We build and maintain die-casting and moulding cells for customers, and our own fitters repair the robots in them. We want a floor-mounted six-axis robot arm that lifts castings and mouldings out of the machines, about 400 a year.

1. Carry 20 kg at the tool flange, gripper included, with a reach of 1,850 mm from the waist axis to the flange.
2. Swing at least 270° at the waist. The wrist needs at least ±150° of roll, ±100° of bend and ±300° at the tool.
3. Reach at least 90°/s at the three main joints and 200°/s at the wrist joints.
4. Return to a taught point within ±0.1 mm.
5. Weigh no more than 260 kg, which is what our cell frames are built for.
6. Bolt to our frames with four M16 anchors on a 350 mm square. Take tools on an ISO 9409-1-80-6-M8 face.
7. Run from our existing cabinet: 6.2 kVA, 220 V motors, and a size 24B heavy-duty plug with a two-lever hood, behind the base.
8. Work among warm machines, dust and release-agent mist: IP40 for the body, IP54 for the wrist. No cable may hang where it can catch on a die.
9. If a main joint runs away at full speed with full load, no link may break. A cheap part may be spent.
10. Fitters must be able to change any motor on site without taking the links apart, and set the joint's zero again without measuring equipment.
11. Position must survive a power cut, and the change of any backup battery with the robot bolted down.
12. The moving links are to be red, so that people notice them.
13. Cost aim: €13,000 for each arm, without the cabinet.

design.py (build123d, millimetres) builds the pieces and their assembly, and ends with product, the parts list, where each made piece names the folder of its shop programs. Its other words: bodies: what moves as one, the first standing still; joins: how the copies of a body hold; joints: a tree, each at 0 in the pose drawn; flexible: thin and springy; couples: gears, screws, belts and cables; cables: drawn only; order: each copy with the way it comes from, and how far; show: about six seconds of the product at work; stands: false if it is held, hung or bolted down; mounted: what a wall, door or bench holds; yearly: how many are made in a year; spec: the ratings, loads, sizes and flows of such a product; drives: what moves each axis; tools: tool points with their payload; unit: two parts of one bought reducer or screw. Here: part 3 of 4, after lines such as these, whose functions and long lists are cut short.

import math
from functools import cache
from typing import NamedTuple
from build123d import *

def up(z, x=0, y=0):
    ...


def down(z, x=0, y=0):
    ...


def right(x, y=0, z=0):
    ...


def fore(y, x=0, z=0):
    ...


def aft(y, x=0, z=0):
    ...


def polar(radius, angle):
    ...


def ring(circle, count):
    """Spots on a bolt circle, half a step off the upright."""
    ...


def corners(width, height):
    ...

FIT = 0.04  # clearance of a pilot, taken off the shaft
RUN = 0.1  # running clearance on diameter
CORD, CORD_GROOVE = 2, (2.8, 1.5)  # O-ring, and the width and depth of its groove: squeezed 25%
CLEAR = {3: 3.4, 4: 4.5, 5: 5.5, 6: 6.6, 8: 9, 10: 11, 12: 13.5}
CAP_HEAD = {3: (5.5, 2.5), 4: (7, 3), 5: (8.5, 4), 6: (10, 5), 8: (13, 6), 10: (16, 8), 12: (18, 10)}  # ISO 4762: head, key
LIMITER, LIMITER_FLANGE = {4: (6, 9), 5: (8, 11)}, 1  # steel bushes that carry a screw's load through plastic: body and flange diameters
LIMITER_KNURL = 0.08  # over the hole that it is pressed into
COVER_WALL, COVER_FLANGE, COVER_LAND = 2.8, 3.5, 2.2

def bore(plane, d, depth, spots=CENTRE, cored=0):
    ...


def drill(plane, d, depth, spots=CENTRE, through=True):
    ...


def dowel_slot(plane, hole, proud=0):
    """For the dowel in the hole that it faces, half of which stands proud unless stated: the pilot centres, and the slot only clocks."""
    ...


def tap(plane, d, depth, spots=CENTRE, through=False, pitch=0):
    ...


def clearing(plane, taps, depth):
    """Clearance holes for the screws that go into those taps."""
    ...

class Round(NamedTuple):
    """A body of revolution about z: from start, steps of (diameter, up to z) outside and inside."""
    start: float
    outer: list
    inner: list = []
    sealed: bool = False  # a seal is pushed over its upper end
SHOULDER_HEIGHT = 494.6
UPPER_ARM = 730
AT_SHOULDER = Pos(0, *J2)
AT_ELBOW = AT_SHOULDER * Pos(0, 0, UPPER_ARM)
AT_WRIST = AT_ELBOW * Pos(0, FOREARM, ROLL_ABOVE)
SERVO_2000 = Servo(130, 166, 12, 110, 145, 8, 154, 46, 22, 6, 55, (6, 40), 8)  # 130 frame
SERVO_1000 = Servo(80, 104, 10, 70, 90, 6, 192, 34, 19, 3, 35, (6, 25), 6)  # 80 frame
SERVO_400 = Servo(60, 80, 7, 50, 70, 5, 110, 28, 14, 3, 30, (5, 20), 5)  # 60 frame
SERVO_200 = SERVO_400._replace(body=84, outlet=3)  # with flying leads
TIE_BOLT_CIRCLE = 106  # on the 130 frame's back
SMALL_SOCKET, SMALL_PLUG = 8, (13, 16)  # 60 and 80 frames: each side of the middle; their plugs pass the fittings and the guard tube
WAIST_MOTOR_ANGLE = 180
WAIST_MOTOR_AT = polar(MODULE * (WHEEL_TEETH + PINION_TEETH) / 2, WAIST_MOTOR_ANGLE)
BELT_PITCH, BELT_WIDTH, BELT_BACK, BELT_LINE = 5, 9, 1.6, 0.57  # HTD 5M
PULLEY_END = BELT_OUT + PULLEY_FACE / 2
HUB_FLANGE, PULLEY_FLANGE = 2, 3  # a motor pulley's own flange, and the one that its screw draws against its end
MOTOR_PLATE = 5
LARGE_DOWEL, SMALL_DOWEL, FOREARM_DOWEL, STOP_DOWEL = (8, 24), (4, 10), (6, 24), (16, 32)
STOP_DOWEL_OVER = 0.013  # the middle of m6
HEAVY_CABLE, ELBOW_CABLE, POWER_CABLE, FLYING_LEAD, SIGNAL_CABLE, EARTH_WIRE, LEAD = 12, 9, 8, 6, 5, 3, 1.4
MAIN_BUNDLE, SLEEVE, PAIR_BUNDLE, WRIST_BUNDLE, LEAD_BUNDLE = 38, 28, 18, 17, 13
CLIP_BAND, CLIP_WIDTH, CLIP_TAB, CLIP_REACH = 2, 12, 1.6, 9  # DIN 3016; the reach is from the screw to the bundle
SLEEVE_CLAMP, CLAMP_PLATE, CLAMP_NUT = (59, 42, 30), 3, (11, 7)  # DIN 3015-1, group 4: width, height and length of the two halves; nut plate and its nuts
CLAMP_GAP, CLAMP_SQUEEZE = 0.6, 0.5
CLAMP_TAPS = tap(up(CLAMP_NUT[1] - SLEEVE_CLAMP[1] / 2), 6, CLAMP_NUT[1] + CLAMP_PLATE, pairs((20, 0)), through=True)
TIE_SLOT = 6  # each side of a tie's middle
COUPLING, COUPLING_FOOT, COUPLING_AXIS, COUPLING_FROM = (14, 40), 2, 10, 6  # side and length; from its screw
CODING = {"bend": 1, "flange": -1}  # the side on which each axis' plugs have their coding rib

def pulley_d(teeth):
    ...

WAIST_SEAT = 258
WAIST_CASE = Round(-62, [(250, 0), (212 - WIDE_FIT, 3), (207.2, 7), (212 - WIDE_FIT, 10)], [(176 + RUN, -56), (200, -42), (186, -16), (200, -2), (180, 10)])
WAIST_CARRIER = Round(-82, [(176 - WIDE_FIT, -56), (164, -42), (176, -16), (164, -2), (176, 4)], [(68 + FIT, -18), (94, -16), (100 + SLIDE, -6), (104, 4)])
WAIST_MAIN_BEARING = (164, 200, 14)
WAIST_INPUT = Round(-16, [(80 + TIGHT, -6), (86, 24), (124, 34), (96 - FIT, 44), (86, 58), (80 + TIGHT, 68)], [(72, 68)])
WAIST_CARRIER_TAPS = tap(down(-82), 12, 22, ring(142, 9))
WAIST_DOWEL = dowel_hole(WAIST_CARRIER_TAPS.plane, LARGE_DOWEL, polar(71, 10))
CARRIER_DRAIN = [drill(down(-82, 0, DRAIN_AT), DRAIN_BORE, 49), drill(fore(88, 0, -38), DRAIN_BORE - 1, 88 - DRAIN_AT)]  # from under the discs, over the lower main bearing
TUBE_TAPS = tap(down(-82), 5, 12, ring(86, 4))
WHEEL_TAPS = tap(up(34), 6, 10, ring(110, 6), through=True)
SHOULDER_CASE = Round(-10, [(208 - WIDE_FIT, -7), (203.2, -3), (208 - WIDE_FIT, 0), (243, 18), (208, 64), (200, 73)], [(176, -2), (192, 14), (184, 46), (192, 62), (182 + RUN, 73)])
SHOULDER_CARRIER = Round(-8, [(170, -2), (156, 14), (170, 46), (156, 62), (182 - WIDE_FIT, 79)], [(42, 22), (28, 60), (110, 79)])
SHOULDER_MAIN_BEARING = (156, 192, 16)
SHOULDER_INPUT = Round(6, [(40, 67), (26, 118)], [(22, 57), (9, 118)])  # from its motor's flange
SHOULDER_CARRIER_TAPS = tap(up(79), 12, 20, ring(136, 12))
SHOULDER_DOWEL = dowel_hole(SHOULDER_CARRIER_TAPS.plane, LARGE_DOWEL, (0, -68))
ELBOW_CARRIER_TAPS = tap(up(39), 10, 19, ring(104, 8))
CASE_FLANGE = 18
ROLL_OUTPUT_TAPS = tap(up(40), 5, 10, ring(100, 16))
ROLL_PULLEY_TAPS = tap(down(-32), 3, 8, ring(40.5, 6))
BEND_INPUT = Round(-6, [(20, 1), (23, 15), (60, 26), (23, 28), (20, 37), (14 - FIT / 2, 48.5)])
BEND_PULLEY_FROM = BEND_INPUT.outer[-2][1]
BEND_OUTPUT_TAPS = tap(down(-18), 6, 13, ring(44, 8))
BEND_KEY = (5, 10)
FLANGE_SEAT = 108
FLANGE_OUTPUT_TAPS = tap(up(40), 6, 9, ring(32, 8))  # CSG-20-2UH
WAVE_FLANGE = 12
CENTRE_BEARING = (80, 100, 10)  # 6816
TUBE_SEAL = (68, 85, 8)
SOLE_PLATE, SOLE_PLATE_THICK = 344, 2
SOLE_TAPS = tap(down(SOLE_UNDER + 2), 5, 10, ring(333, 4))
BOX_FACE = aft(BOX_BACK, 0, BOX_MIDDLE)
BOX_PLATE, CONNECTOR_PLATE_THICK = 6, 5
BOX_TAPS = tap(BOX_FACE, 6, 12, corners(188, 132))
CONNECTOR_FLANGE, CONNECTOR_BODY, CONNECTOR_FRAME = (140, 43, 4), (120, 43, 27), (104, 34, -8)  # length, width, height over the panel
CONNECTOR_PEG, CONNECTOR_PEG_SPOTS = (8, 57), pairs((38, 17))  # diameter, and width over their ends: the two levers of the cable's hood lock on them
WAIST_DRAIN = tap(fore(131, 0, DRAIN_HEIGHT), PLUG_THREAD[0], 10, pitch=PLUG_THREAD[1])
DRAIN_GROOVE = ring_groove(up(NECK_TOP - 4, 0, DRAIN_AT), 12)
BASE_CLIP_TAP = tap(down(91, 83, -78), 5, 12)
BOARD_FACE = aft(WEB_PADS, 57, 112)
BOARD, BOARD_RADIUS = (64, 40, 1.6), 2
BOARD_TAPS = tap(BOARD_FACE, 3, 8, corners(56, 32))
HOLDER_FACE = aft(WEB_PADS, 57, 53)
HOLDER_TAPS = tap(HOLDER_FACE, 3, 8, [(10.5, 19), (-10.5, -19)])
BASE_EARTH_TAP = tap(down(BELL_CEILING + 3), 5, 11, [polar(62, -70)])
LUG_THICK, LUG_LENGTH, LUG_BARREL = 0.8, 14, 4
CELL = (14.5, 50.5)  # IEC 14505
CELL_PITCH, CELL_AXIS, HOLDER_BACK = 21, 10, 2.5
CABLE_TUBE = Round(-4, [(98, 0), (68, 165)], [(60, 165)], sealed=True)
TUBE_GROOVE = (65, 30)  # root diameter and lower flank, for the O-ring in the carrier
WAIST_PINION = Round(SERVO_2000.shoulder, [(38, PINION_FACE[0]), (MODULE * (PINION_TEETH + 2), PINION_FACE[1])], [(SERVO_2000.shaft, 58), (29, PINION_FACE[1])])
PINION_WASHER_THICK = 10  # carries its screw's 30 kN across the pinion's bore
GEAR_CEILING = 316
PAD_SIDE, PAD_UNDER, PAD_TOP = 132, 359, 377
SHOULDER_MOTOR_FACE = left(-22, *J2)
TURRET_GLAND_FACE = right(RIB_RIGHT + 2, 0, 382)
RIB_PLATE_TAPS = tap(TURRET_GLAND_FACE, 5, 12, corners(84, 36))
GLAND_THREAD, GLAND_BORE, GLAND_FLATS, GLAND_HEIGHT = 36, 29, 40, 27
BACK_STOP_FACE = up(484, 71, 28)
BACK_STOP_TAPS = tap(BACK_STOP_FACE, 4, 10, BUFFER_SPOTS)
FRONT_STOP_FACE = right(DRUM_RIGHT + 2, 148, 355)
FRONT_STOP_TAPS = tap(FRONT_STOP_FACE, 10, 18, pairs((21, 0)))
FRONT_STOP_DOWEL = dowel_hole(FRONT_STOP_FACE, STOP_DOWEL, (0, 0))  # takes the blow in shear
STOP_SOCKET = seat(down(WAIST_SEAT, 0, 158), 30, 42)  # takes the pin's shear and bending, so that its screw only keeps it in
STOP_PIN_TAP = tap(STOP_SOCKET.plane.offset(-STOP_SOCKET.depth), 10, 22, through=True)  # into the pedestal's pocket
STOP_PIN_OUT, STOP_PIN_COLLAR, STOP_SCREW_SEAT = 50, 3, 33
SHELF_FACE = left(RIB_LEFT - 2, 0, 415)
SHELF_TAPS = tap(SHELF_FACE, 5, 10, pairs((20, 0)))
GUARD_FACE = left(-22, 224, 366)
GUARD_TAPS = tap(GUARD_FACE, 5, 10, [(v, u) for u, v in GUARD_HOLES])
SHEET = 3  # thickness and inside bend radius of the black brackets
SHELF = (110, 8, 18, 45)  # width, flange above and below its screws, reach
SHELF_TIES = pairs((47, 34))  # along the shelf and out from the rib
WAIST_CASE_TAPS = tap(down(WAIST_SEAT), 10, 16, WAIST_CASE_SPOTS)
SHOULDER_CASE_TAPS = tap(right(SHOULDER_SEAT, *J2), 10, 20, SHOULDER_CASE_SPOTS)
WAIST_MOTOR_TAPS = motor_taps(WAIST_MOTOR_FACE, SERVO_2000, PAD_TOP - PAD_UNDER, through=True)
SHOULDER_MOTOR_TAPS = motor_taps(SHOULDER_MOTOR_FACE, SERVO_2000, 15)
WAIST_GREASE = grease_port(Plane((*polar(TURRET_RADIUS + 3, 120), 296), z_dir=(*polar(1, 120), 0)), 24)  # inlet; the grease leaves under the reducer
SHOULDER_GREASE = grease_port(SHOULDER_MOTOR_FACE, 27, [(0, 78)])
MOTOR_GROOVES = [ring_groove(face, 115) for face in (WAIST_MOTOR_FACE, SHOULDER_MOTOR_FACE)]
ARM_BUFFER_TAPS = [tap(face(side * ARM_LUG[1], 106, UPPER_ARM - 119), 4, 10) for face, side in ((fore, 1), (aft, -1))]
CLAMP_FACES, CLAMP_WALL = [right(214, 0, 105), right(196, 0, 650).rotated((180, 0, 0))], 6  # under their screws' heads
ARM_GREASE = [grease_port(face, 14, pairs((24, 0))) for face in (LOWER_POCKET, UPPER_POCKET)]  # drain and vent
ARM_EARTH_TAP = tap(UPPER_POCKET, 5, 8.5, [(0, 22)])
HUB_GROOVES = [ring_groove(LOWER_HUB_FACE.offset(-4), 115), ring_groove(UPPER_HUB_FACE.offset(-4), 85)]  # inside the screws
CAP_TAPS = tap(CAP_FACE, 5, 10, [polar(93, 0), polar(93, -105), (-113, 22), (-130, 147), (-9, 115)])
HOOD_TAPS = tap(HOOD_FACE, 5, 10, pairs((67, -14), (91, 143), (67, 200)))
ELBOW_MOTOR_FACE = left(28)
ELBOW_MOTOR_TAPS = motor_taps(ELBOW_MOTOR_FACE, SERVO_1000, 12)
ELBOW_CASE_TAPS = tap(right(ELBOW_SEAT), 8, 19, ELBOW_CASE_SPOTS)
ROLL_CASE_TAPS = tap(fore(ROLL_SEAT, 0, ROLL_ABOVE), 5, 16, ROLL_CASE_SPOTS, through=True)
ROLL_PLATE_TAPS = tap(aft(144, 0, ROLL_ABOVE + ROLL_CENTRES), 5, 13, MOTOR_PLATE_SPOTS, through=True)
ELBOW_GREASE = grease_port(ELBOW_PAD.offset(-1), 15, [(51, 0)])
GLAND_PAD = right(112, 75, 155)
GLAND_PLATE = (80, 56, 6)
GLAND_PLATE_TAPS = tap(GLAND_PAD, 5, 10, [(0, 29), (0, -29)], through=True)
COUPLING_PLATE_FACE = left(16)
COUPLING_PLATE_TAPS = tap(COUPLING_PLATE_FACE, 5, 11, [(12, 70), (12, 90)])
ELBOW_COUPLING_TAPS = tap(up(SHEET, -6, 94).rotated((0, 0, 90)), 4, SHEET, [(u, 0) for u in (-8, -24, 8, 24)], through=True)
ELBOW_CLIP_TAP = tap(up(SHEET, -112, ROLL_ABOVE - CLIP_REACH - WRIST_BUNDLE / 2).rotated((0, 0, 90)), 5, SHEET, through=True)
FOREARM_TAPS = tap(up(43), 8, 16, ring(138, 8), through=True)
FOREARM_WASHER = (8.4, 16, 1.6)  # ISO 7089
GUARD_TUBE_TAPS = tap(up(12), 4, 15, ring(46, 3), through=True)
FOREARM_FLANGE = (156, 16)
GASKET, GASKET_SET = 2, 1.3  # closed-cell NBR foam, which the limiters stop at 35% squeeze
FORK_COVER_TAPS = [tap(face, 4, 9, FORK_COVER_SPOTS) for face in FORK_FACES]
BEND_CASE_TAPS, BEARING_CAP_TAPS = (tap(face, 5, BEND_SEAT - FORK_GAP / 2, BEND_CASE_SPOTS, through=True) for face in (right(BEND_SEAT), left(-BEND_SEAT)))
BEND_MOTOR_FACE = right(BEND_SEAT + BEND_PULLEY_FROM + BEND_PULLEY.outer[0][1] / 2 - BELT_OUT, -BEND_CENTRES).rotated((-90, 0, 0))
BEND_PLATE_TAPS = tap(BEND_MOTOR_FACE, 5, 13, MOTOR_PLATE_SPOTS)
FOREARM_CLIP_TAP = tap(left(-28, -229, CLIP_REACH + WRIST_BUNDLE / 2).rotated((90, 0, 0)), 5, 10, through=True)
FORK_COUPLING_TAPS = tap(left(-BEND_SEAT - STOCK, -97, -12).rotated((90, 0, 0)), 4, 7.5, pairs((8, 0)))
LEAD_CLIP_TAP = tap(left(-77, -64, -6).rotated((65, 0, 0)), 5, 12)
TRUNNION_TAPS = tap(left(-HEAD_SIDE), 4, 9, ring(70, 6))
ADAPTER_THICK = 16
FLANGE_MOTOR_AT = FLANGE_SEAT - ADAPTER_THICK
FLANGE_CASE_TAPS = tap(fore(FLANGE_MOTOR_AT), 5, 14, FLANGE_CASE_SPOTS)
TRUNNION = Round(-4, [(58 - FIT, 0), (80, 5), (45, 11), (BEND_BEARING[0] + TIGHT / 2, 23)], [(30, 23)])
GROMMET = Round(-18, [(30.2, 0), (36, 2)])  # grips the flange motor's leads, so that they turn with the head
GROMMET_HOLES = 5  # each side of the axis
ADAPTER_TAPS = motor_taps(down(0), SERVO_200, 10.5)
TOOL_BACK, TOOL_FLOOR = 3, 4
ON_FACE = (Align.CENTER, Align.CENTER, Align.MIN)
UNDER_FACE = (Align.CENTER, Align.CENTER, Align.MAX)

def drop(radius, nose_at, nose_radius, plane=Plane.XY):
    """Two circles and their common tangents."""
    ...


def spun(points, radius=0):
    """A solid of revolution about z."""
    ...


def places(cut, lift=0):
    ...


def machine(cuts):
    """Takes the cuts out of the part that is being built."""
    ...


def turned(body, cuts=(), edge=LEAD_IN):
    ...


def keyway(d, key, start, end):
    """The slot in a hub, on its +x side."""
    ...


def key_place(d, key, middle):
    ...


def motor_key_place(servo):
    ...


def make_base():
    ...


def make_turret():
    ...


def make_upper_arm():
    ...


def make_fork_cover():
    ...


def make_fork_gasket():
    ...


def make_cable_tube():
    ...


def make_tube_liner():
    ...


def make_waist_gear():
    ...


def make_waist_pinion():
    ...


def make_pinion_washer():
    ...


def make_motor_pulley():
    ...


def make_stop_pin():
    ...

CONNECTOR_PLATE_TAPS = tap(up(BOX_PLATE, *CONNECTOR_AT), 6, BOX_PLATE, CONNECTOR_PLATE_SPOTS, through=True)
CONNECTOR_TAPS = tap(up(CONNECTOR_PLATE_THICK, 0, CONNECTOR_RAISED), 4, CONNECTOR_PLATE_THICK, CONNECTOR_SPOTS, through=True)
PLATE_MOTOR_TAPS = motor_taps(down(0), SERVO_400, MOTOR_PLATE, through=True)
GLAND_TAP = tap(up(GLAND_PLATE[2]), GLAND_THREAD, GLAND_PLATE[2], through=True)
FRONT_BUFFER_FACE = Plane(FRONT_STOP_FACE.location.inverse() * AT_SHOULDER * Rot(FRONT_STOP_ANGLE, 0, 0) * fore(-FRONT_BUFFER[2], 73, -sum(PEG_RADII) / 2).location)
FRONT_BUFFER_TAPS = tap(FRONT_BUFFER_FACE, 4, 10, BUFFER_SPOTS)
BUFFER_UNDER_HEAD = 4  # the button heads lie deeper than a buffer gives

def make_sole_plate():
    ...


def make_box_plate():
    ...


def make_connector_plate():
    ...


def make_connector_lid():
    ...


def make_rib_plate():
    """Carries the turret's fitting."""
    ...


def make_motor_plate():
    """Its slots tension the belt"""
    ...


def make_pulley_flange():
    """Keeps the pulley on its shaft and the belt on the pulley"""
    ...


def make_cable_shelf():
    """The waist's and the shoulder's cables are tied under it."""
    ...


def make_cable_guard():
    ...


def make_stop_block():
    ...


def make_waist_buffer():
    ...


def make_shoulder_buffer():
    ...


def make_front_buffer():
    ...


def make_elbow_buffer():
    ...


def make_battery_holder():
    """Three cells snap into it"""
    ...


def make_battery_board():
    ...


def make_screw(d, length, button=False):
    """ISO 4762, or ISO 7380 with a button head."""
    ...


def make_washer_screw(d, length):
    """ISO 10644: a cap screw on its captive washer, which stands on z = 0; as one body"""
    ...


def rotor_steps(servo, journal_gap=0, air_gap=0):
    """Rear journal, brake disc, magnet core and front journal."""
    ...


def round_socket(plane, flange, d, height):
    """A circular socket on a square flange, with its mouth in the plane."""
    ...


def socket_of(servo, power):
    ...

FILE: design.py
@cache
def servo_case(servo):
    """The brake's housing, and the stator with its end shields."""
    relief = servo.circle / 8 ** 0.5 - CAP_HEAD[servo.screw][0] / 2 - 1
    with BuildPart() as part:
        with BuildSketch():
            Rectangle(servo.side, servo.side)
            Circle(servo.diagonal / 2, mode=Mode.INTERSECT)
        extrude(amount=-servo.body)
        with BuildSketch(up(-servo.flange)):
            with Locations(*corners(2 * relief + 40, 2 * relief + 40)):
                RectangleRounded(40, 40, 0.9 * servo.screw, mode=Mode.ADD)
            with Locations(*corners(0.6 * servo.side, servo.side), *corners(servo.side, 0.6 * servo.side)):
                Circle(servo.side / 60)
        extrude(amount=-servo.body, mode=Mode.SUBTRACT)
        Cylinder((servo.pilot - FIT) / 2, servo.shoulder - 0.5, align=ON_FACE)
        if servo is SERVO_2000:
            add(round_socket(socket_of(servo, True), 41, 28, 24))
            with BuildSketch(down(-servo.body)):  # heads of the tie bolts
                with Locations(*ring(TIE_BOLT_CIRCLE, 4)):
                    Circle(CAP_HEAD[6][0] / 2)
                    RegularPolygon(2.5, 6, major_radius=False, mode=Mode.SUBTRACT)
            extrude(amount=3)
        else:
            with Locations(socket_of(servo, True)):
                Box(*SMALL_PLUG, servo.outlet, align=UNDER_FACE)
        add(turned(Round(-servo.body, rotor_steps(servo, RUN, 1)), edge=0), mode=Mode.SUBTRACT)
        machine([drill(up(0), CLEAR[servo.screw], servo.flange, ring(servo.circle, 4))])
    return [part.part.split(up(-0.8 * servo.body), keep) for keep in (Keep.BOTTOM, Keep.TOP)]


def make_brake(servo):
    return servo_case(servo)[0]


def make_servo(servo):
    return servo_case(servo)[1]


def shaft_end_tap(servo):
    return tap(up(servo.reach), servo.end_screw, 2.4 * servo.end_screw)


@cache
def make_key(key):
    with BuildPart() as part:
        with BuildSketch():
            SlotOverall(key[1], key[0])
        extrude(amount=key[0])
    return part.part


@cache
def make_rotor(servo):
    with BuildPart() as part:
        add(turned(Round(1 - servo.body, [*rotor_steps(servo), (servo.shaft - FIT / 2, servo.reach)]), [shaft_end_tap(servo)]))
        add(motor_key_place(servo) * make_key(servo.key), mode=Mode.SUBTRACT)
    return part.part


@cache
def make_encoder(servo):
    with BuildPart() as part:
        with BuildSketch(up(-servo.body)):
            Circle(min(servo.side / 2 - 2, 36))
            if servo is not SERVO_2000:
                with Locations((0, -servo.side / 2)):
                    Rectangle(servo.side, 29, mode=Mode.SUBTRACT)
        extrude(amount=-servo.encoder)
        fillet(part.edges().group_by(Axis.Z)[0], 3)
        if servo is SERVO_2000:
            with BuildSketch(up(5 - servo.body - servo.encoder)):  # seam of the lid
                Circle(37)
                Circle(35, mode=Mode.SUBTRACT)
            extrude(amount=1, mode=Mode.SUBTRACT)
            with Locations(socket_of(servo, False).offset(-16)):
                Box(58, 32, 30, align=UNDER_FACE)
            add(round_socket(socket_of(servo, False), 31, 22, 18))
        else:
            with Locations(socket_of(servo, False)):
                Box(*SMALL_PLUG, servo.outlet + 2, align=UNDER_FACE)
    return part.part


def keyed_input(body, servo):
    """A reducer's input gear or wave generator, bored for its motor."""
    with BuildPart() as part:
        add(turned(body))
        add(keyway(servo.shaft, servo.key, body.start, body.inner[0][1]), mode=Mode.SUBTRACT)
    return part.part


BEND_INPUT_TAP = tap(up(BEND_INPUT.outer[-1][1]), 5, 12)
BEND_KEY_PLACE = key_place(14, BEND_KEY, BEND_PULLEY_FROM + 5.5)


def make_bend_wave_generator():
    with BuildPart() as part:
        add(turned(BEND_INPUT, [BEND_INPUT_TAP]))
        add(BEND_KEY_PLACE * make_key(BEND_KEY), mode=Mode.SUBTRACT)
    return part.part


def make_output(body, taps, dowel):
    """A strain wave unit's output, slotted for the dowel of the piece that it drives."""
    return turned(body, [taps, dowel_slot(taps.plane, dowel, SMALL_DOWEL[1] - dowel.depth)])


def make_case(body, taps, top, flange):
    return turned(body, [clearing(up(top), taps, flange)])


def make_ring(inside, outside, width):
    return turned(Round(0, [(outside, width)], [(inside, width)]))


def make_washer(inside, outside, thick):
    return turned(Round(0, [(outside, thick)], [(inside, thick)]), edge=0)


@cache
def make_limiter(d, length):
    """It stands on z = 0, and its flange lies on the plastic; without its knurl"""
    body, flange = LIMITER[d]
    return turned(Round(0, [(body + LIMITER_KNURL, length), (flange, length + LIMITER_FLANGE)], [(CLEAR[d], length + LIMITER_FLANGE)]), edge=0)


def make_main_bearing(inside, outside, width):
    """A reducer's own bearing: races and rollers are one ring, which goes with the case"""
    return turned(Round(RUN / 2, [(outside, width - RUN / 2)], [(inside + RUN, width - RUN / 2)]))


def make_inner_ring(inside, outside, width):
    """With its row of balls as one bead, without cage and seals"""
    with BuildPart() as part:
        add(make_ring(inside, (inside + outside) / 2 - RUN, width))
        with Locations(up(width / 2)):
            Torus((inside + outside) / 4, (outside - inside) / 8)
    return part.part


def make_outer_ring(inside, outside, width):
    with BuildPart() as part:
        add(make_ring((inside + outside) / 2, outside, width))
        with Locations(up(width / 2)):
            Torus((inside + outside) / 4, (outside - inside) / 8 + RUN / 2, mode=Mode.SUBTRACT)
    return part.part


def make_o_ring(inside, cord=3):
    with BuildPart() as part:
        Torus((inside + cord) / 2, cord / 2)
    return part.part


def make_face_ring(groove):
    return make_o_ring(groove.size - CORD, CORD)


def make_lip_seal():
    shaft, outside, width = TUBE_SEAL
    lip, rim = shaft / 2 - 0.2, outside / 2
    return spun([(rim, 0), (rim, width), (lip + 1, width), (lip, 2), (lip + 1, 0.5), (lip + 2.5, 0.5), (lip + 2.5, width - 2), (rim - 2, width - 2), (rim - 2, 0)])


def make_grease_plug():
    """DIN 908."""
    with BuildPart() as part:
        add(turned(Round(-8, [(8, 0), (12, 3)])))
        with BuildSketch(up(3)):
            RegularPolygon(2, 6, major_radius=False)
        extrude(amount=-4, mode=Mode.SUBTRACT)
    return part.part


def make_gland():
    """A split rubber insert grips the sleeved bundle; left as a plain bore"""
    with BuildPart() as part:
        add(turned(Round(-GLAND_PLATE[2], [(GLAND_THREAD, 0), (GLAND_THREAD - 1, GLAND_HEIGHT)])))
        for level, height in ((0, 6), (11, 13)):
            with BuildSketch(up(level)):
                RegularPolygon(GLAND_FLATS / 2, 6, major_radius=False)
                Circle(0.55 * GLAND_FLATS, mode=Mode.INTERSECT)
            extrude(amount=height)
        Cylinder(GLAND_BORE / 2, 2 * GLAND_HEIGHT, mode=Mode.SUBTRACT)
    return part.part


def clip_centre(bundle):
    return CLIP_REACH + bundle / 2, 0, CLIP_BAND + bundle / 2


def make_clip(bundle):
    """DIN 3016, rubber-lined: its screw is at the origin, and the cables run along y."""
    x, _, z = clip_centre(bundle)
    with BuildPart() as part:
        with BuildSketch(aft(0)):
            with Locations((-6, 0)):
                Rectangle(x + 4, CLIP_TAB, align=Align.MIN)
            with Locations((x, z)):
                Circle(z - 0.1)
                Circle(bundle / 2, mode=Mode.SUBTRACT)
        extrude(amount=CLIP_WIDTH / 2, both=True)
        machine([drill(up(CLIP_TAB), 5.3, CLIP_TAB)])
    return part.part


def make_clamp_half():
    """DIN 3015-1, with rounded mouths; the sleeve runs along y."""
    width, height, length = SLEEVE_CLAMP
    with BuildPart() as part:
        with BuildSketch(aft(0)):
            Rectangle(width, height)
            Circle((SLEEVE - CLAMP_SQUEEZE) / 2, mode=Mode.SUBTRACT)
        extrude(amount=length / 2, both=True)
        fillet(part.edges().filter_by(GeomType.CIRCLE), 4)
        split(bisect_by=up(CLAMP_GAP / 2))
        machine([bore(up(height / 2), CLAMP_NUT[0] + RUN, CLAMP_NUT[1] + 1, CLAMP_TAPS.spots), clearing(up(height / 2), CLAMP_TAPS, height / 2)])
    return part.part


def make_clamp_plate():
    width, height, length = SLEEVE_CLAMP
    with BuildPart() as part:
        with Locations(up(-height / 2)):
            Box(width, length, CLAMP_PLATE, align=UNDER_FACE)
        with Locations(*places(CLAMP_TAPS)):
            Cylinder(CLAMP_NUT[0] / 2, CLAMP_NUT[1], align=UNDER_FACE)
        machine([CLAMP_TAPS])
    return part.part


def make_coupling(axis, power):
    """Plug and socket, mated along y, on the socket's screw-on foot: square for power, round for an encoder; as one body"""
    side, length = COUPLING
    with BuildPart() as part:
        with BuildSketch(up(0, 0, 10)):
            RectangleRounded(12, 30, 3)
        extrude(amount=COUPLING_FOOT)
        with Locations(fore(COUPLING_FROM, 0, COUPLING_AXIS)):
            if power:
                Box(side, 2 * (COUPLING_AXIS - COUPLING_FOOT), 0.6 * length, align=ON_FACE)
                Box(side - 2, side - 2, length, align=ON_FACE)
                with Locations((0, side / 2 + 1, 0.65 * length)):
                    Box(5, 3, 18)  # latch
            else:
                Cylinder(side / 2 - 1, 0.6 * length, align=ON_FACE)
                Cylinder(side / 2 - 2, length, align=ON_FACE)
                with Locations((0, -side / 2)):
                    Box(6, 5, 0.4 * length, align=ON_FACE)  # saddle
            with Locations((CODING[axis] * (side / 2 - (1 if power else 2)), 0)):
                Box(1.4, 2, length, align=ON_FACE)  # coding rib
        machine([drill(up(COUPLING_FOOT), CLEAR[4], COUPLING_FOOT)])
    return part.part


def make_grommet():
    top = GROMMET.outer[-1][1]
    return turned(GROMMET, [drill(up(top), d, top - GROMMET.start, [(0, side * GROMMET_HOLES)]) for d, side in ((FLYING_LEAD, 1), (SIGNAL_CABLE, -1))])


def make_dowel(size, over=0):
    return turned(Round(0, [(size[0] + over, size[1])]))


def make_connector():
    """Bulkhead housing of size 24B with four locking pegs and a frame for six modules; without contacts and flange gasket"""
    with BuildPart() as part:
        for *size, height in (CONNECTOR_FLANGE, CONNECTOR_BODY, CONNECTOR_FRAME):
            with BuildSketch():
                RectangleRounded(*size, 4)
            extrude(amount=height)
        with BuildSketch(aft(0)):
            with Locations(*CONNECTOR_PEG_SPOTS):
                Circle(CONNECTOR_PEG[0] / 2)
        extrude(amount=CONNECTOR_PEG[1] / 2, both=True)
        with BuildSketch(up(CONNECTOR_BODY[2])):
            with GridLocations(14.7, 0, 6, 1):
                RectangleRounded(13, CONNECTOR_FRAME[1] - 2, 1)
        extrude(amount=-8, mode=Mode.SUBTRACT)
        machine([clearing(up(CONNECTOR_FLANGE[2]), CONNECTOR_TAPS, CONNECTOR_FLANGE[2])])
    return part.part


def make_cable_tie(bundle, under):
    """Round a bundle whose middle lies so far under a sheet, and through the sheet's slots; without its head"""
    neck, band = TIE_SLOT - 1.3, 1.2
    with BuildPart() as part:
        with BuildSketch(aft(0)):
            for grow, mode in ((band, Mode.ADD), (0, Mode.SUBTRACT)):
                with Locations((0, -under)):
                    Circle(bundle / 2 + grow, mode=mode)
                    Rectangle(2 * (neck + grow), under + SHEET + grow, align=(Align.CENTER, Align.MIN), mode=mode)
        extrude(amount=2.4, both=True)
    return part.part


def make_earth_lug():
    """DIN 46234; its barrel points to -y."""
    with BuildPart() as part:
        extrude(drop(5, (0, 3 - LUG_LENGTH), 2), LUG_THICK)
        with Locations(fore(-LUG_LENGTH, 0, LUG_BARREL / 2 + 0.1)):
            Cylinder(LUG_BARREL / 2, 5, align=ON_FACE)
        machine([drill(up(LUG_THICK), 5.3, LUG_THICK)])
    return part.part


def make_cell():
    d, length = CELL
    return turned(Round(-length / 2, [(d, length / 2)]))


def make_belt(teeth, centres):
    """From the motor's pulley along -y to the driven one; its back without the teeth"""
    small, large = (pulley_d(count) / 2 for count in teeth)
    with BuildPart() as part:
        for back, mode in ((BELT_BACK, Mode.ADD), (0, Mode.SUBTRACT)):
            extrude(drop(small + back, (0, -centres), large + back), BELT_WIDTH / 2, both=True, mode=mode)
    return part.part


# ---------------------------------------------------------------- places

def lifted(place, z):
    return place * Pos(0, 0, z)


def in_groove(groove):
    return lifted(groove.plane.location, -groove.depth / 2)


def in_hole(hole):
    return places(hole, -hole.depth)[0]


BOX_AT = BOX_FACE.location
CONNECTOR_PLATE_AT = BOX_AT * CONNECTOR_PLATE_TAPS.plane.location
PLUG_AT = CONNECTOR_PLATE_AT * CONNECTOR_TAPS.plane.location
CELLS_AT = [HOLDER_FACE.location * Pos(k * CELL_PITCH, 0, CELL_AXIS) * Rot(-90, 0, 0) for k in (-1, 0, 1)]
WAIST_AT = up(WAIST_SEAT).location
TUBE_AT = lifted(WAIST_AT, WAIST_CARRIER.start)
WAIST_INPUT_AT = WAIST_AT * Rot(0, 0, WAIST_MOTOR_ANGLE)
CENTRE_BEARINGS_AT = [lifted(WAIST_AT, z) for z in (WAIST_INPUT.start, GEAR_CEILING - WAIST_SEAT)]
SHOULDER_AT = SHOULDER_CASE_TAPS.plane.location
ELBOW_AT = AT_ELBOW * ELBOW_CASE_TAPS.plane.location
ROLL_AT = AT_ELBOW * ROLL_CASE_TAPS.plane.location
ROLL_SHAFT_AT = ROLL_AT * ROLL_OUTPUT_TAPS.plane.location
BEND_AT = AT_WRIST * BEND_CASE_TAPS.plane.location
BEND_PULLEY_AT = lifted(BEND_AT, BEND_PULLEY_FROM)
TRUNNION_AT = AT_WRIST * TRUNNION_TAPS.plane.location
FLANGE_AT = AT_WRIST * fore(FLANGE_SEAT).location
GLAND_PLATE_AT = AT_ELBOW * GLAND_PAD.location
STOP_BLOCK_AT = FRONT_STOP_FACE.location
RIB_PLATE_AT = TURRET_GLAND_FACE.location
COUPLING_PLATE_AT = AT_ELBOW * COUPLING_PLATE_FACE.location
COUPLINGS_AT = [*(COUPLING_PLATE_AT * place for place in places(ELBOW_COUPLING_TAPS)), *(AT_WRIST * place for place in places(FORK_COUPLING_TAPS))]
WRIST_CLIPS_AT = [COUPLING_PLATE_AT * ELBOW_CLIP_TAP.plane.location, AT_WRIST * FOREARM_CLIP_TAP.plane.location]
LEAD_CLIP_AT = AT_WRIST * LEAD_CLIP_TAP.plane.location
GROMMET_AT = lifted(TRUNNION_AT, TRUNNION.outer[-1][1])
CLAMPS_AT = [AT_SHOULDER * face.offset(-CLAMP_WALL - SLEEVE_CLAMP[1] / 2).location for face in CLAMP_FACES]
SHELF_UNDER = SHELF_FACE.origin.Z - SHELF[2]
SHELF_TIES_AT = [Pos(SHELF_FACE.origin.X - out, -along, SHELF_UNDER) for along, out in SHELF_TIES]
MOTORS = {  # axis: servo, place
    "waist": (SERVO_2000, down(PAD_TOP, *WAIST_MOTOR_AT).location),
    "shoulder": (SERVO_2000, right(*SHOULDER_MOTOR_FACE.origin).location),
    "elbow": (SERVO_1000, AT_ELBOW * right(*ELBOW_MOTOR_FACE.origin).location * Rot(0, 0, 180)),
    "roll": (SERVO_400, AT_ELBOW * ROLL_PLATE_TAPS.plane.offset(MOTOR_PLATE).location * Rot(0, 180, 0)),
    "bend": (SERVO_400, AT_WRIST * BEND_MOTOR_FACE.location),
    "flange": (SERVO_200, AT_WRIST * fore(FLANGE_MOTOR_AT).location * Rot(0, 0, 90)),
}
MOTOR_AT = {axis: place for axis, (_, place) in MOTORS.items()}
ROTOR_AT = {**MOTOR_AT, "waist": MOTOR_AT["waist"] * Rot(0, 0, 180 - WAIST_MOTOR_ANGLE)}
GREASE_AT = [*places(WAIST_DRAIN), *places(SHOULDER_GREASE), *places(WAIST_GREASE), AT_ELBOW * places(ELBOW_GREASE)[0],
             *(AT_SHOULDER * place for cut in ARM_GREASE for place in places(cut))]
EARTH_AT = [*places(BASE_EARTH_TAP), AT_SHOULDER * places(ARM_EARTH_TAP)[0]]
LIMITERS_AT = {  # by screw size: the plastic piece, and the place of a limiter in it
    5: [(piece, at * place) for piece, at, taps in (("Side cap-1", AT_ELBOW, CAP_TAPS), ("Rear hood-1", AT_ELBOW, HOOD_TAPS), ("Tube liner-1", lifted(WAIST_AT, CABLE_TUBE.start), TUBE_TAPS))
        for place in places(taps)],
    4: [(f"Fork cover-{k}", AT_WRIST * place) for k, taps in enumerate(FORK_COVER_TAPS, 1) for place in places(taps)],
}


class Screws(NamedTuple):
    body: str
    d: int
    length: float
    places: list
    button: bool
    washer: bool


def screwed(body, taps, grip, length, *on, button=False, washer=False):
    """A screw in each tapped hole, through a grip; on: where the tapped pieces stand."""
    return Screws(body, taps.size, length, [at * place for at in on or [Pos()] for place in places(taps, grip)], button, washer)


# Screws that bear on aluminium, clamp it or go into it are tightened as class 8.8: M4 3, M5 6, M6 10, M8 25 N m
# Cover screws bear on their limiters, which stand on the casting: M4 1.2, M5 2.5 N m. The tube's stand on its steel flange: M5 6 N m
# Screws through buffers, battery holder and connector feet are only seated, at 0.3 N m, and those of the sleeve clamps at 1.5 N m; their patches lock them
COVER_GRIP = COVER_FLANGE + LIMITER_FLANGE
PINION_GRIP = WAIST_PINION.inner[0][1] - SERVO_2000.reach + PINION_WASHER_THICK
PULLEY_GRIP = PULLEY_END - SERVO_400.reach + PULLEY_FLANGE
SCREWS = {
    "Sole plate screw": screwed("base", SOLE_TAPS, SOLE_PLATE_THICK, 10, button=True),
    "Box plate screw": screwed("base", BOX_TAPS, BOX_PLATE, 16, button=True),
    "Connector plate screw": screwed("base", CONNECTOR_PLATE_TAPS, CONNECTOR_PLATE_THICK, 12, BOX_AT, button=True),
    "Connector screw": screwed("base", CONNECTOR_TAPS, CONNECTOR_FLANGE[2], 10, CONNECTOR_PLATE_AT),
    "Base earth screw": screwed("base", BASE_EARTH_TAP, LUG_THICK, 10),
    "Board screw": screwed("base", BOARD_TAPS, BOARD[2], 8),
    "Holder screw": screwed("base", HOLDER_TAPS, HOLDER_BACK, 8),
    "Base clip screw": screwed("base", BASE_CLIP_TAP, CLIP_TAB, 12),
    "Waist carrier screw": screwed("base", WAIST_CARRIER_TAPS, 21, 40, WAIST_AT),
    "Tube screw": screwed("base", TUBE_TAPS, COVER_GRIP - CABLE_TUBE.start, 16, WAIST_AT),
    "Gear screw": screwed("waist input", WHEEL_TAPS, 10, 20, WAIST_INPUT_AT),
    "Pinion screw": screwed("waist rotor", shaft_end_tap(SERVO_2000), PINION_GRIP, 25, ROTOR_AT["waist"]),
    "Waist case screw": screwed("turret", WAIST_CASE_TAPS, -WAIST_CASE.start, 75),
    "Waist motor screw": screwed("turret", WAIST_MOTOR_TAPS, SERVO_2000.flange, 25),
    "Stop pin screw": screwed("turret", STOP_PIN_TAP, STOP_SOCKET.depth + STOP_SCREW_SEAT, 90),
    "Shoulder case screw": screwed("turret", SHOULDER_CASE_TAPS, CASE_FLANGE, 35),
    "Shoulder motor screw": screwed("turret", SHOULDER_MOTOR_TAPS, SERVO_2000.flange, 25),
    "Stop block screw": screwed("turret", FRONT_STOP_TAPS, 30, 45),
    "Front buffer screw": screwed("turret", FRONT_BUFFER_TAPS, BUFFER_UNDER_HEAD, 12, STOP_BLOCK_AT, button=True),
    "Rear buffer screw": screwed("turret", BACK_STOP_TAPS, BUFFER_UNDER_HEAD, 12, button=True),
    "Rib plate screw": screwed("turret", RIB_PLATE_TAPS, GLAND_PLATE[2], 16, button=True),
    "Shelf screw": screwed("turret", SHELF_TAPS, SHEET, 12),
    "Guard screw": screwed("turret", GUARD_TAPS, SHEET, 12),
    "Shoulder input screw": screwed("shoulder rotor", shaft_end_tap(SERVO_2000), 63, 80, ROTOR_AT["shoulder"]),
    "Shoulder carrier screw": screwed("upper arm", SHOULDER_CARRIER_TAPS, 22, 40, SHOULDER_AT),
    "Elbow carrier screw": screwed("upper arm", ELBOW_CARRIER_TAPS, 18, 35, ELBOW_AT),
    "Sleeve clamp screw": screwed("upper arm", CLAMP_TAPS, SLEEVE_CLAMP[1] - CLAMP_NUT[1] + CLAMP_WALL, 50, *CLAMPS_AT),
    "Arm earth screw": screwed("upper arm", ARM_EARTH_TAP, LUG_THICK, 8, AT_SHOULDER),
    "Front lug screw": screwed("upper arm", ARM_BUFFER_TAPS[0], BUFFER_UNDER_HEAD, 12, AT_SHOULDER, button=True),
    "Rear lug screw": screwed("upper arm", ARM_BUFFER_TAPS[1], BUFFER_UNDER_HEAD, 12, AT_SHOULDER, button=True),
    "Elbow input screw": screwed("elbow rotor", shaft_end_tap(SERVO_1000), 52, 65, ROTOR_AT["elbow"]),
    "Elbow case screw": screwed("elbow", ELBOW_CASE_TAPS, CASE_FLANGE, 35, AT_ELBOW),
    "Elbow motor screw": screwed("elbow", ELBOW_MOTOR_TAPS, SERVO_1000.flange, 20, AT_ELBOW),
    "Roll case screw": screwed("elbow", ROLL_CASE_TAPS, 22, 35, AT_ELBOW),
    "Roll motor screw": screwed("elbow", PLATE_MOTOR_TAPS, SERVO_400.flange, 12, MOTOR_AT["roll"]),
    "Roll plate screw": screwed("elbow", ROLL_PLATE_TAPS, MOTOR_PLATE, 16, AT_ELBOW, washer=True),
    "Gland plate screw": screwed("elbow", GLAND_PLATE_TAPS, GLAND_PLATE[2], 16, AT_ELBOW, button=True),
    "Coupling plate screw": screwed("elbow", COUPLING_PLATE_TAPS, SHEET, 12, AT_ELBOW),
    "Elbow coupling screw": screwed("elbow", ELBOW_COUPLING_TAPS, COUPLING_FOOT, 8, COUPLING_PLATE_AT, button=True),
    "Elbow clip screw": screwed("elbow", ELBOW_CLIP_TAP, CLIP_TAB, 8, COUPLING_PLATE_AT),
    "Side cap screw": screwed("elbow", CAP_TAPS, COVER_GRIP, 12, AT_ELBOW),
    "Hood screw": screwed("elbow", HOOD_TAPS, COVER_GRIP, 12, AT_ELBOW),
    "Roll motor pulley screw": screwed("roll rotor", shaft_end_tap(SERVO_400), PULLEY_GRIP, 12, ROTOR_AT["roll"], button=True),
    "Roll pulley screw": screwed("roll input", ROLL_PULLEY_TAPS, 6, 12, ROLL_AT),
    "Roll shaft screw": screwed("forearm", ROLL_OUTPUT_TAPS, 12, 20, ROLL_AT),
    "Guard tube screw": screwed("forearm", GUARD_TUBE_TAPS, 4, 12, ROLL_SHAFT_AT),
    "Forearm screw": screwed("forearm", FOREARM_TAPS, FOREARM_FLANGE[1] + FOREARM_WASHER[2], 30, ROLL_SHAFT_AT),
    "Bend case screw": screwed("forearm", BEND_CASE_TAPS, WAVE_FLANGE, 25, AT_WRIST),
    "Bearing cap screw": screwed("forearm", BEARING_CAP_TAPS, 10, 20, AT_WRIST),
    "Bend motor screw": screwed("forearm", PLATE_MOTOR_TAPS, SERVO_400.flange, 12, MOTOR_AT["bend"]),
    "Bend plate screw": screwed("forearm", BEND_PLATE_TAPS, MOTOR_PLATE, 16, AT_WRIST, washer=True),
    "Forearm clip screw": screwed("forearm", FOREARM_CLIP_TAP, CLIP_TAB, 12, AT_WRIST),
    "Fork coupling screw": screwed("forearm", FORK_COUPLING_TAPS, COUPLING_FOOT, 8, AT_WRIST, button=True),
    "Lead clip screw": screwed("forearm", LEAD_CLIP_TAP, CLIP_TAB, 12, AT_WRIST),
    "Belt cover screw": screwed("forearm", FORK_COVER_TAPS[0], GASKET_SET + COVER_GRIP, 12, AT_WRIST),
    "Cable cover screw": screwed("forearm", FORK_COVER_TAPS[1], GASKET_SET + COVER_GRIP, 12, AT_WRIST),
    "Bend motor pulley screw": screwed("bend rotor", shaft_end_tap(SERVO_400), PULLEY_GRIP, 12, ROTOR_AT["bend"], button=True),
    "Bend pulley screw": screwed("bend input", BEND_INPUT_TAP, PULLEY_GRIP, 12, BEND_AT, button=True),
    "Head screw": screwed("head", BEND_OUTPUT_TAPS, 9, 20, BEND_AT),
    "Trunnion screw": screwed("head", TRUNNION_TAPS, 5, 12, AT_WRIST),
    "Flange motor screw": screwed("head", ADAPTER_TAPS, SERVO_200.flange, 16, MOTOR_AT["flange"]),
    "Flange case screw": screwed("head", FLANGE_CASE_TAPS, ADAPTER_THICK + WAVE_FLANGE, 40, AT_WRIST),
    "Flange input screw": screwed("flange rotor", shaft_end_tap(SERVO_200), 2.5, 12, ROTOR_AT["flange"]),
    "Tool flange screw": screwed("flange", FLANGE_OUTPUT_TAPS, TOOL_FLOOR, 12, FLANGE_AT),
}


def screws(name):
    row = SCREWS[name]
    screw = make_washer_screw(row.d, row.length) if row.washer else make_screw(row.d, row.length, row.button)
    return [place * screw for place in row.places]


# ---------------------------------------------------------------- harness

STRANDS = {  # the arm's bundle round its earth wire: each motor's power and encoder cable
    "elbow": (polar(6.1, 135), polar(9.9, 90)), "roll": (polar(6.1, 45), polar(9.9, 0)),
    "bend": (polar(6.1, 315), polar(9.9, 270)), "flange": (polar(6.1, 225), polar(9.9, 180))}
TRUNK_BESIDE, BRANCHES = 6, ((-10.5, 6.2), (-3, 12))  # in the main bundle: the arm's bundle, and a large motor's two cables
WRIST_STRANDS = {"bend": ((4.1, 0), (0, -5.3)), "flange": ((-4.1, 0), (0, 5.3))}
HOOD_LOOPS = [(40, 187), (39, 164), (50, 188), (59, 184)]  # x and height at which the wrist's cables pass the roll motor
COIL_RADIUS = 42  # of the flange motor's leads round the bend axis
COIL = [*(((x, *polar(COIL_RADIUS, angle)), (-0.12, *polar(1, angle + 90))) for x, angle in ((-92, -90), (-101, 0), (-109, 90))),
        ((-112, -30, 23), (0.1, -0.3, -1)), ((-103, -24, 0), (0.6, 0.7, -0.5))]
BOARD_PLUGS = [(-16, -13), (0, -13), (16, -13), (0, 12)]  # three cells and the outlet
BOARD_PLUG_HEIGHT, BOARD_PLUG_PITCH = 7, 2.5
BACKUP_LOOP = [((-84, -130, 100), (0, 1, 0)), ((-64, -100, 102), (1, 0, 0)), ((-40, -140, 103), (0.2, -1, 0)), ((30, -204, 120), (1, -0.1, 0.2))]  # the outlet's leads follow the box plate out
ELBOW_HEIGHT = SHOULDER_HEIGHT + UPPER_ARM
BUNDLE_BEND, BRANCH_BEND, TRUNK_BEND = 58, 41, 36  # radii that leave every cable three diameters or more
TUBE_TOP = Vector(-6, 0, 346)  # where the bundle parts
BASE_CLIP_AT = BASE_CLIP_TAP.plane.from_local_coords(clip_centre(MAIN_BUNDLE))
ROLL_SLACK = ((0, 7, 18, 25, 26, 26, 26, 24, 24), 160, -535)  # the loose turns in the forearm: radius at each quarter turn, pitch, and start from the wrist's centre

def arc(body, start, way, toward, radius, angle=90):
    """The points of a bend after its start."""
    way, toward, steps = Vector(way), Vector(toward), math.ceil(angle / 30)
    turns = [polar(1, angle * (k + 1) / steps) for k in range(steps)]
    return [(body, Vector(start) + (way * sin + toward * (1 - cos)) * radius, way * cos + toward * sin) for cos, sin in turns]


SERVICE_LOOP = [  # on the sole plate, from the connector to the base's clip: the box plate draws out 250 mm, for wiring and to change the cells
    ("base", (-30, -180, 66), (-0.3, 1, -0.35)), ("base", (-70, -95, 28), (-0.25, 1, -0.1)), ("base", (-80, 25, 26), (0, 1, 0)),
    ("base", (-10, 98, 28), (1, 0, 0.06)), ("base", (60, 28, 48), (0, -1, 0.25)), ("base", BASE_CLIP_AT + (0, CLIP_WIDTH, 0), (0, -1, 0)), ("base", BASE_CLIP_AT - (0, CLIP_WIDTH / 2, 0), (0, -1, 0)),
]
WAIST_TURN = arc(*SERVICE_LOOP[-1], (-1, 0, 0), BUNDLE_BEND, 223)  # with the tube, it takes up the waist's twist: 550 mm or more from the clip to the turret's ties
MAIN = [*SERVICE_LOOP, *WAIST_TURN, *arc(*WAIST_TURN[-1], (0, 0, 1), BUNDLE_BEND), ("turret", TUBE_TOP, (0, 0, 1))]
TRUNK = [  # from the top of the cable tube to the inside of the elbow
    *arc("turret", TUBE_TOP + (TRUNK_BESIDE, 0, 0), (0, 0, 1), (1, 0, 0), TRUNK_BEND), ("turret", (81, 0, 382), (1, 0, 0)),
    ("turret", (151, 23, 381), (0.8, 0.6, 0)), ("turret", (206, 87, 399), (0.4, 0.8, 0.5)), ("turret", (214, 126, 437), (-0.1, 0.65, 0.7)),
    *(("upper arm", place.position + (0, 0, end * SLEEVE_CLAMP[2] / 2), (0, 0, 1)) for place in CLAMPS_AT for end in (-1, 1)),
    ("elbow", (217, 197, 1284), (0.3, 0.4, 0.9)), ("elbow", (194, 236, 1362), (-0.7, 0.3, 0.6)),
    ("elbow", (144, 245, ELBOW_HEIGHT + 155), (-1, 0, 0)), ("elbow", (100, 245, ELBOW_HEIGHT + 155), (-1, 0, 0)),
]


def way_point(body, at, way, frame=Pos()):
    origin = (frame * Pos(at)).position
    return [body, tuple(origin), tuple(((frame * Pos(Vector(at) + Vector(way))).position - origin).normalized())]


def strand(route, offset, across=(1, 0, 0)):
    """One cable of a bundle, which keeps its place in the bundle through the bends."""
    points, across = [], Vector(across)
    for (body, at, way), (_, _, before) in zip(route, [route[0], *route]):
        way, before = Vector(way).normalized(), Vector(before).normalized()
        across = across - (way + before) * (across.dot(way) / (1 + way.dot(before)))
        points.append(way_point(body, Vector(at) + across * offset[0] + way.cross(across) * offset[1], way))
    return points


def from_connector(u, v):
    return way_point("base", (u, v, CONNECTOR_FRAME[2]), (0, 0, -1), PLUG_AT)


def up_the_tube(x, y):
    """The cables fan out from the bundle to the connector's modules."""
    points = strand(MAIN[::-1], (x, y))[::-1]
    off = Vector(points[0][1]) - MAIN[0][1]
    return [from_connector(1.6 * off.X, 0.9 * off.Z), *points]


def round_the_loop(x, y):
    """As far as the base's clip."""
    return up_the_tube(x, y)[:len(SERVICE_LOOP) + 1]


def up_the_arm(offset, route=TRUNK):
    return [*up_the_tube(TRUNK_BESIDE + offset[0], offset[1]), *strand([MAIN[-1], *route], offset)[1:]]


def through_clip(body, place, bundle, offset, way=1):
    return way_point(body, Vector(clip_centre(bundle)) + (offset[0], 0, offset[1]), (0, way, 0), place)


def coupling_ends(body, place, way=1):
    """Where one cable goes in, and where the next comes out."""
    return [way_point(body, (0, COUPLING_FROM + y, COUPLING_AXIS), (0, way, 0), place) for y in (0, COUPLING[1])[::way]]


def into_socket(axis, body, power, lead=12):
    """Each cable ends in a keyed plug, which is left out"""
    servo, place = MOTORS[axis]
    frame = place * socket_of(servo, power).location
    return [way_point(body, (0, 0, z), (0, 0, -1), frame) for z in (lead, -3 * (servo is SERVO_2000))]


def cable(d, through, finish="black rubber"):
    return {"d": d, "finish": finish, "through": through}


def large_motor_cables():
    """Up the tube beside the arm's bundle, and out through the ties under the shelf."""
    onward = {
        ("waist", True): [((-42, -137, 414), (-0.6, -0.6, 0.5)), ((-102, -139, 462), (-0.7, 0.5, 0.5))],
        ("waist", False): [((-22, -84, 430), (-0.3, -0.3, 1)), ((-94, -95, 540), (-1, 0, 0.7))],
        ("shoulder", True): [((-53, 103, 366), (-0.6, 0.5, -0.6)), ((-101, 149, 358), (-0.6, 0.6, 0.5))],
        ("shoulder", False): [((-52, 84, 398), (-1, 0.7, 0.1)), ((-166, 146, 400), (-1, 0.8, 0.15))],
    }
    for axis, way, tie in zip(("waist", "shoulder"), (-1, 1), SHELF_TIES_AT):
        for power, d, (x, y), beside in zip((True, False), (HEAVY_CABLE, SIGNAL_CABLE), BRANCHES, (-2.6, 6.2)):
            bend = arc("turret", TUBE_TOP + (x, way * y, 0), (0, 0, 1), (0, way, 0), BRANCH_BEND)[:-1] if power else []
            through = [*up_the_tube(x, way * y), *(way_point(*point) for point in bend), way_point("turret", (beside, 0, -PAIR_BUNDLE / 2 - 1), (0, way, 0), tie)]
            yield cable(d, [*through, *(way_point("turret", *p) for p in onward[axis, power]), *into_socket(axis, "turret", power, 3)])


def elbow_cables():
    onward = {
        ("elbow", True): [((0, 84, 146), (-1, 0, -0.1)), ((-144, 24, 90), (-0.7, -0.6, -0.6))],
        ("elbow", False): [((0, 94, 144), (-1, 0, -0.2)), ((-130, 44, 80), (-1, -0.6, -0.4))],
        ("roll", True): [((7, 30, 137), (-0.7, -0.5, 0.5))],
        ("roll", False): [((14, 38, 142), (-0.3, -0.8, 0.5))],
    }
    for (axis, power), points in onward.items():
        d = SIGNAL_CABLE if not power else ELBOW_CABLE if axis == "elbow" else POWER_CABLE
        yield cable(d, [*up_the_arm(STRANDS[axis][not power]), *(way_point("elbow", *p, AT_ELBOW) for p in points), *into_socket(axis, "elbow", power, 3)])


def roll_slack(offset):
    radii, pitch, start = ROLL_SLACK
    for quarter, (before, radius, after) in enumerate(zip(radii, radii[1:], radii[2:])):
        out, along = (Vector(x, 0, z) for x, z in (polar(1, 90 - 90 * quarter), polar(1, -90 * quarter)))
        at, way = out * radius + (0, start + pitch * quarter / 4, 0), along * 2 * math.pi * radius + out * 2 * (after - before) + (0, pitch, 0)
        yield strand([("forearm", (0, 0, 0), (0, 1, 0)), ("forearm", AT_WRIST.position + at, way)], offset, (-1, 0, 0))[-1]


def wrist_cables():
    """Coupled in the elbow, where they are unplugged to change the roll belt or take the forearm off. They twist over 570 mm, with loose turns, between their two clips."""
    for k, (axis, power) in enumerate((axis, power) for axis in WRIST_STRANDS for power in (True, False)):
        d, side, (u, v), (x, z) = POWER_CABLE if power else SIGNAL_CABLE, 1 if power else -1, WRIST_STRANDS[axis][not power], HOOD_LOOPS[k]
        arrives, leaves = coupling_ends("elbow", COUPLINGS_AT[k])
        loop = [((x, 32, z), (-0.2, -0.9, 0.3)), ((x - 28, -41, z - 44), (-0.4, 0, -1))]
        yield cable(d, [*up_the_arm(STRANDS[axis][not power]), *(way_point("elbow", *p, AT_ELBOW) for p in loop), arrives])
        through = [leaves, through_clip("elbow", WRIST_CLIPS_AT[0], WRIST_BUNDLE, (-u, v)), way_point("forearm", (-v, -576, -u), (0, 1, 0), AT_WRIST),
                   *roll_slack((v, -u)), through_clip("forearm", WRIST_CLIPS_AT[1], WRIST_BUNDLE, (u, v), -1)]
        if axis == "bend":
            yield cable(d, through + into_socket(axis, "forearm", power, 3))
            continue
        # The flange motor's own leads are coupled under the fork's cover, and lie in a loose turn that takes up the bend
        arrives, leaves = coupling_ends("forearm", COUPLINGS_AT[k + 2], -1)
        yield cable(d, [*through, arrives])
        coil = [way_point("forearm", Vector(at) - (3.2 * side, 0, 0), way, AT_WRIST) for at, way in COIL]
        held = [way_point("head", (0, side * GROMMET_HOLES, z), (0, 0, -1), GROMMET_AT) for z in (GROMMET.outer[-1][1], GROMMET.start)]
        yield cable(FLYING_LEAD if power else d, [leaves, through_clip("forearm", LEAD_CLIP_AT, LEAD_BUNDLE, (0, 3.2 * side - 0.5), -1), *coil, *held, *into_socket(axis, "head", power, 3)])


def harness():
    cables = [*large_motor_cables(), *elbow_cables(), *wrist_cables()]
    # Braided sleeve over the arm's bundle, from fitting to fitting
    cables.append(cable(SLEEVE, strand(TRUNK[3:-1], (0, 0))))
    # Earth wires to the two castings that carry no motor
    lugs = [way_point(body, (0, -LUG_LENGTH, LUG_BARREL / 2), (0, 1, 0), place) for body, place in zip(("base", "upper arm"), EARTH_AT)]
    to_arm = up_the_arm((0, 0), [point for point in TRUNK if point[0] != "elbow"])
    for through in ([*round_the_loop(-16.5, 0), way_point("base", (10, -100, 100), (-1, 0, 0.2)), way_point("base", (-21, -92, 132), (-0.1, 0, 1)), lugs[0]], [*to_arm, lugs[1]]):
        cables.append(cable(EARTH_WIRE, through, "green plastic"))
    # Both leads of each cell to the board, and of the board to the encoder lines at the connector
    for pole, finish in ((-1, "red plastic"), (1, "black plastic")):
        plugs = [way_point("base", (u + pole * BOARD_PLUG_PITCH / 2, v, BOARD[2] + BOARD_PLUG_HEIGHT), (0, 0, -1), BOARD_FACE.location) for u, v in BOARD_PLUGS]
        for place, plug in zip(CELLS_AT, plugs):
            cables.append(cable(LEAD, [way_point("base", (2 * pole, -2, CELL[1] / 2), (0, -0.6, 1), place), plug], finish))
        slack = [way_point("base", Vector(at) + (pole, 0, pole), way) for at, way in BACKUP_LOOP]
        cables.append(cable(LEAD, [from_connector(-40 + 2 * pole, 13), *slack, plugs[-1]], finish))
    return cables


# ---------------------------------------------------------------- assembly

if __name__ == "__main__":
    large, wrist = ("waist", "shoulder"), ("roll", "bend")
    fork_cover, fork_gasket, motor_plate, clamp_half = make_fork_cover(), make_fork_gasket(), make_motor_plate(), make_clamp_half()
    elbow_buffer, pulley_flange, keyed_pulley = make_elbow_buffer(), make_pulley_flange(), make_motor_pulley()
    assembly = Compound(children=[
        make_base(),  # Base-1
        SOLE_TAPS.plane.location * make_sole_plate(),  # Sole plate-1
        BOX_AT * make_box_plate(),  # Box plate-1
        CONNECTOR_PLATE_AT * make_connector_plate(),  # Connector plate-1
        PLUG_AT * make_connector(),  # Connector-1
        PLUG_AT * make_connector_lid(),  # Connector lid-1
        BOARD_FACE.location * make_battery_board(),  # Battery board-1
        HOLDER_FACE.location * make_battery_holder(),  # Battery holder-1
        *[place * make_cell() for place in CELLS_AT],  # Encoder cell
        BASE_CLIP_TAP.plane.location * make_clip(MAIN_BUNDLE),  # Base cable clip-1
        in_groove(DRAIN_GROOVE) * make_face_ring(DRAIN_GROOVE),  # Drain O-ring-1
        TUBE_AT * make_cable_tube(),  # Cable tube-1
        lifted(TUBE_AT, CABLE_TUBE.start) * make_tube_liner(),  # Tube liner-1
        lifted(TUBE_AT, TUBE_GROOVE[1] + CORD_GROOVE[0] / 2) * make_o_ring(TUBE_GROOVE[0], CORD),  # Tube O-ring-1
        *[place * make_earth_lug() for place in EARTH_AT],  # Earth lug

        WAIST_AT * turned(WAIST_CARRIER, [WAIST_CARRIER_TAPS, TUBE_TAPS, WAIST_DOWEL, *CARRIER_DRAIN]),  # Waist reducer carrier-1
        WAIST_AT * make_case(WAIST_CASE, WAIST_CASE_TAPS, 0, -WAIST_CASE.start),  # Waist reducer case-1
        *[lifted(WAIST_AT, z) * make_main_bearing(*WAIST_MAIN_BEARING) for _, z in WAIST_CASE.inner[0:3:2]],  # Waist main bearing
        WAIST_INPUT_AT * turned(WAIST_INPUT, [WHEEL_TAPS]),  # Waist reducer input-1
        lifted(WAIST_AT, 5) * make_o_ring(WAIST_CASE.outer[2][0]),  # Waist O-ring-1
        *[place * make_inner_ring(*CENTRE_BEARING) for place in CENTRE_BEARINGS_AT],  # Centre bearing inner ring
        *[place * make_outer_ring(*CENTRE_BEARING) for place in CENTRE_BEARINGS_AT],  # Centre bearing outer ring
        lifted(CENTRE_BEARINGS_AT[1], CENTRE_BEARING[2] + 1) * make_lip_seal(),  # Tube lip seal-1
        WAIST_INPUT_AT * WHEEL_TAPS.plane.location * make_waist_gear(),  # Waist gear-1
        ROTOR_AT["waist"] * make_waist_pinion(),  # Waist pinion-1
        lifted(ROTOR_AT["waist"], WAIST_PINION.inner[0][1]) * make_pinion_washer(),  # Pinion washer-1

        make_turret(),  # Turret-1
        *[in_groove(groove) * make_face_ring(groove) for groove in MOTOR_GROOVES],  # Motor O-ring
        STOP_SOCKET.plane.location * make_stop_pin(),  # Stop pin-1
        STOP_SOCKET.plane.location * make_waist_buffer(),  # Waist buffer-1
        STOP_BLOCK_AT * make_stop_block(),  # Stop block-1
        in_hole(FRONT_STOP_DOWEL) * make_dowel(STOP_DOWEL, STOP_DOWEL_OVER),  # Stop block dowel-1
        BACK_STOP_FACE.location * make_shoulder_buffer(),  # Shoulder buffer-1
        STOP_BLOCK_AT * FRONT_BUFFER_FACE.location * make_front_buffer(),  # Front buffer-1
        SHELF_FACE.location * make_cable_shelf(),  # Cable shelf-1
        *[place * make_cable_tie(PAIR_BUNDLE, PAIR_BUNDLE / 2 + 1) for place in SHELF_TIES_AT],  # Shelf cable tie
        RIB_PLATE_AT * make_rib_plate(),  # Rib plate-1
        GUARD_FACE.location * Rot(0, 0, -90) * make_cable_guard(),  # Cable guard-1
        *[place * GLAND_TAP.plane.location * make_gland() for place in (RIB_PLATE_AT, GLAND_PLATE_AT * Rot(0, 0, 30))],  # Cable gland
        *[place * make_grease_plug() for place in GREASE_AT],  # Grease plug

        SHOULDER_AT * make_case(SHOULDER_CASE, SHOULDER_CASE_TAPS, CASE_FLANGE, CASE_FLANGE),  # Shoulder reducer case-1
        SHOULDER_AT * turned(SHOULDER_CARRIER, [SHOULDER_CARRIER_TAPS, SHOULDER_DOWEL]),  # Shoulder reducer carrier-1
        *[lifted(SHOULDER_AT, z) * make_main_bearing(*SHOULDER_MAIN_BEARING) for _, z in SHOULDER_CASE.inner[0:3:2]],  # Shoulder main bearing
        ROTOR_AT["shoulder"] * keyed_input(SHOULDER_INPUT, SERVO_2000),  # Shoulder reducer input-1
        lifted(SHOULDER_AT, -5) * make_o_ring(SHOULDER_CASE.outer[1][0]),  # Shoulder O-ring-1

        AT_SHOULDER * make_upper_arm(),  # Upper arm-1
        AT_SHOULDER * in_groove(HUB_GROOVES[0]) * make_face_ring(HUB_GROOVES[0]),  # Lower hub O-ring-1
        AT_SHOULDER * in_groove(HUB_GROOVES[1]) * make_face_ring(HUB_GROOVES[1]),  # Upper hub O-ring-1
        *[place * Rot(0, turn, 0) * clamp_half for place in CLAMPS_AT for turn in (0, 180)],  # Sleeve clamp half
        *[place * make_clamp_plate() for place in CLAMPS_AT],  # Sleeve clamp plate
        *[AT_SHOULDER * taps.plane.location * elbow_buffer for taps in ARM_BUFFER_TAPS],  # Elbow buffer
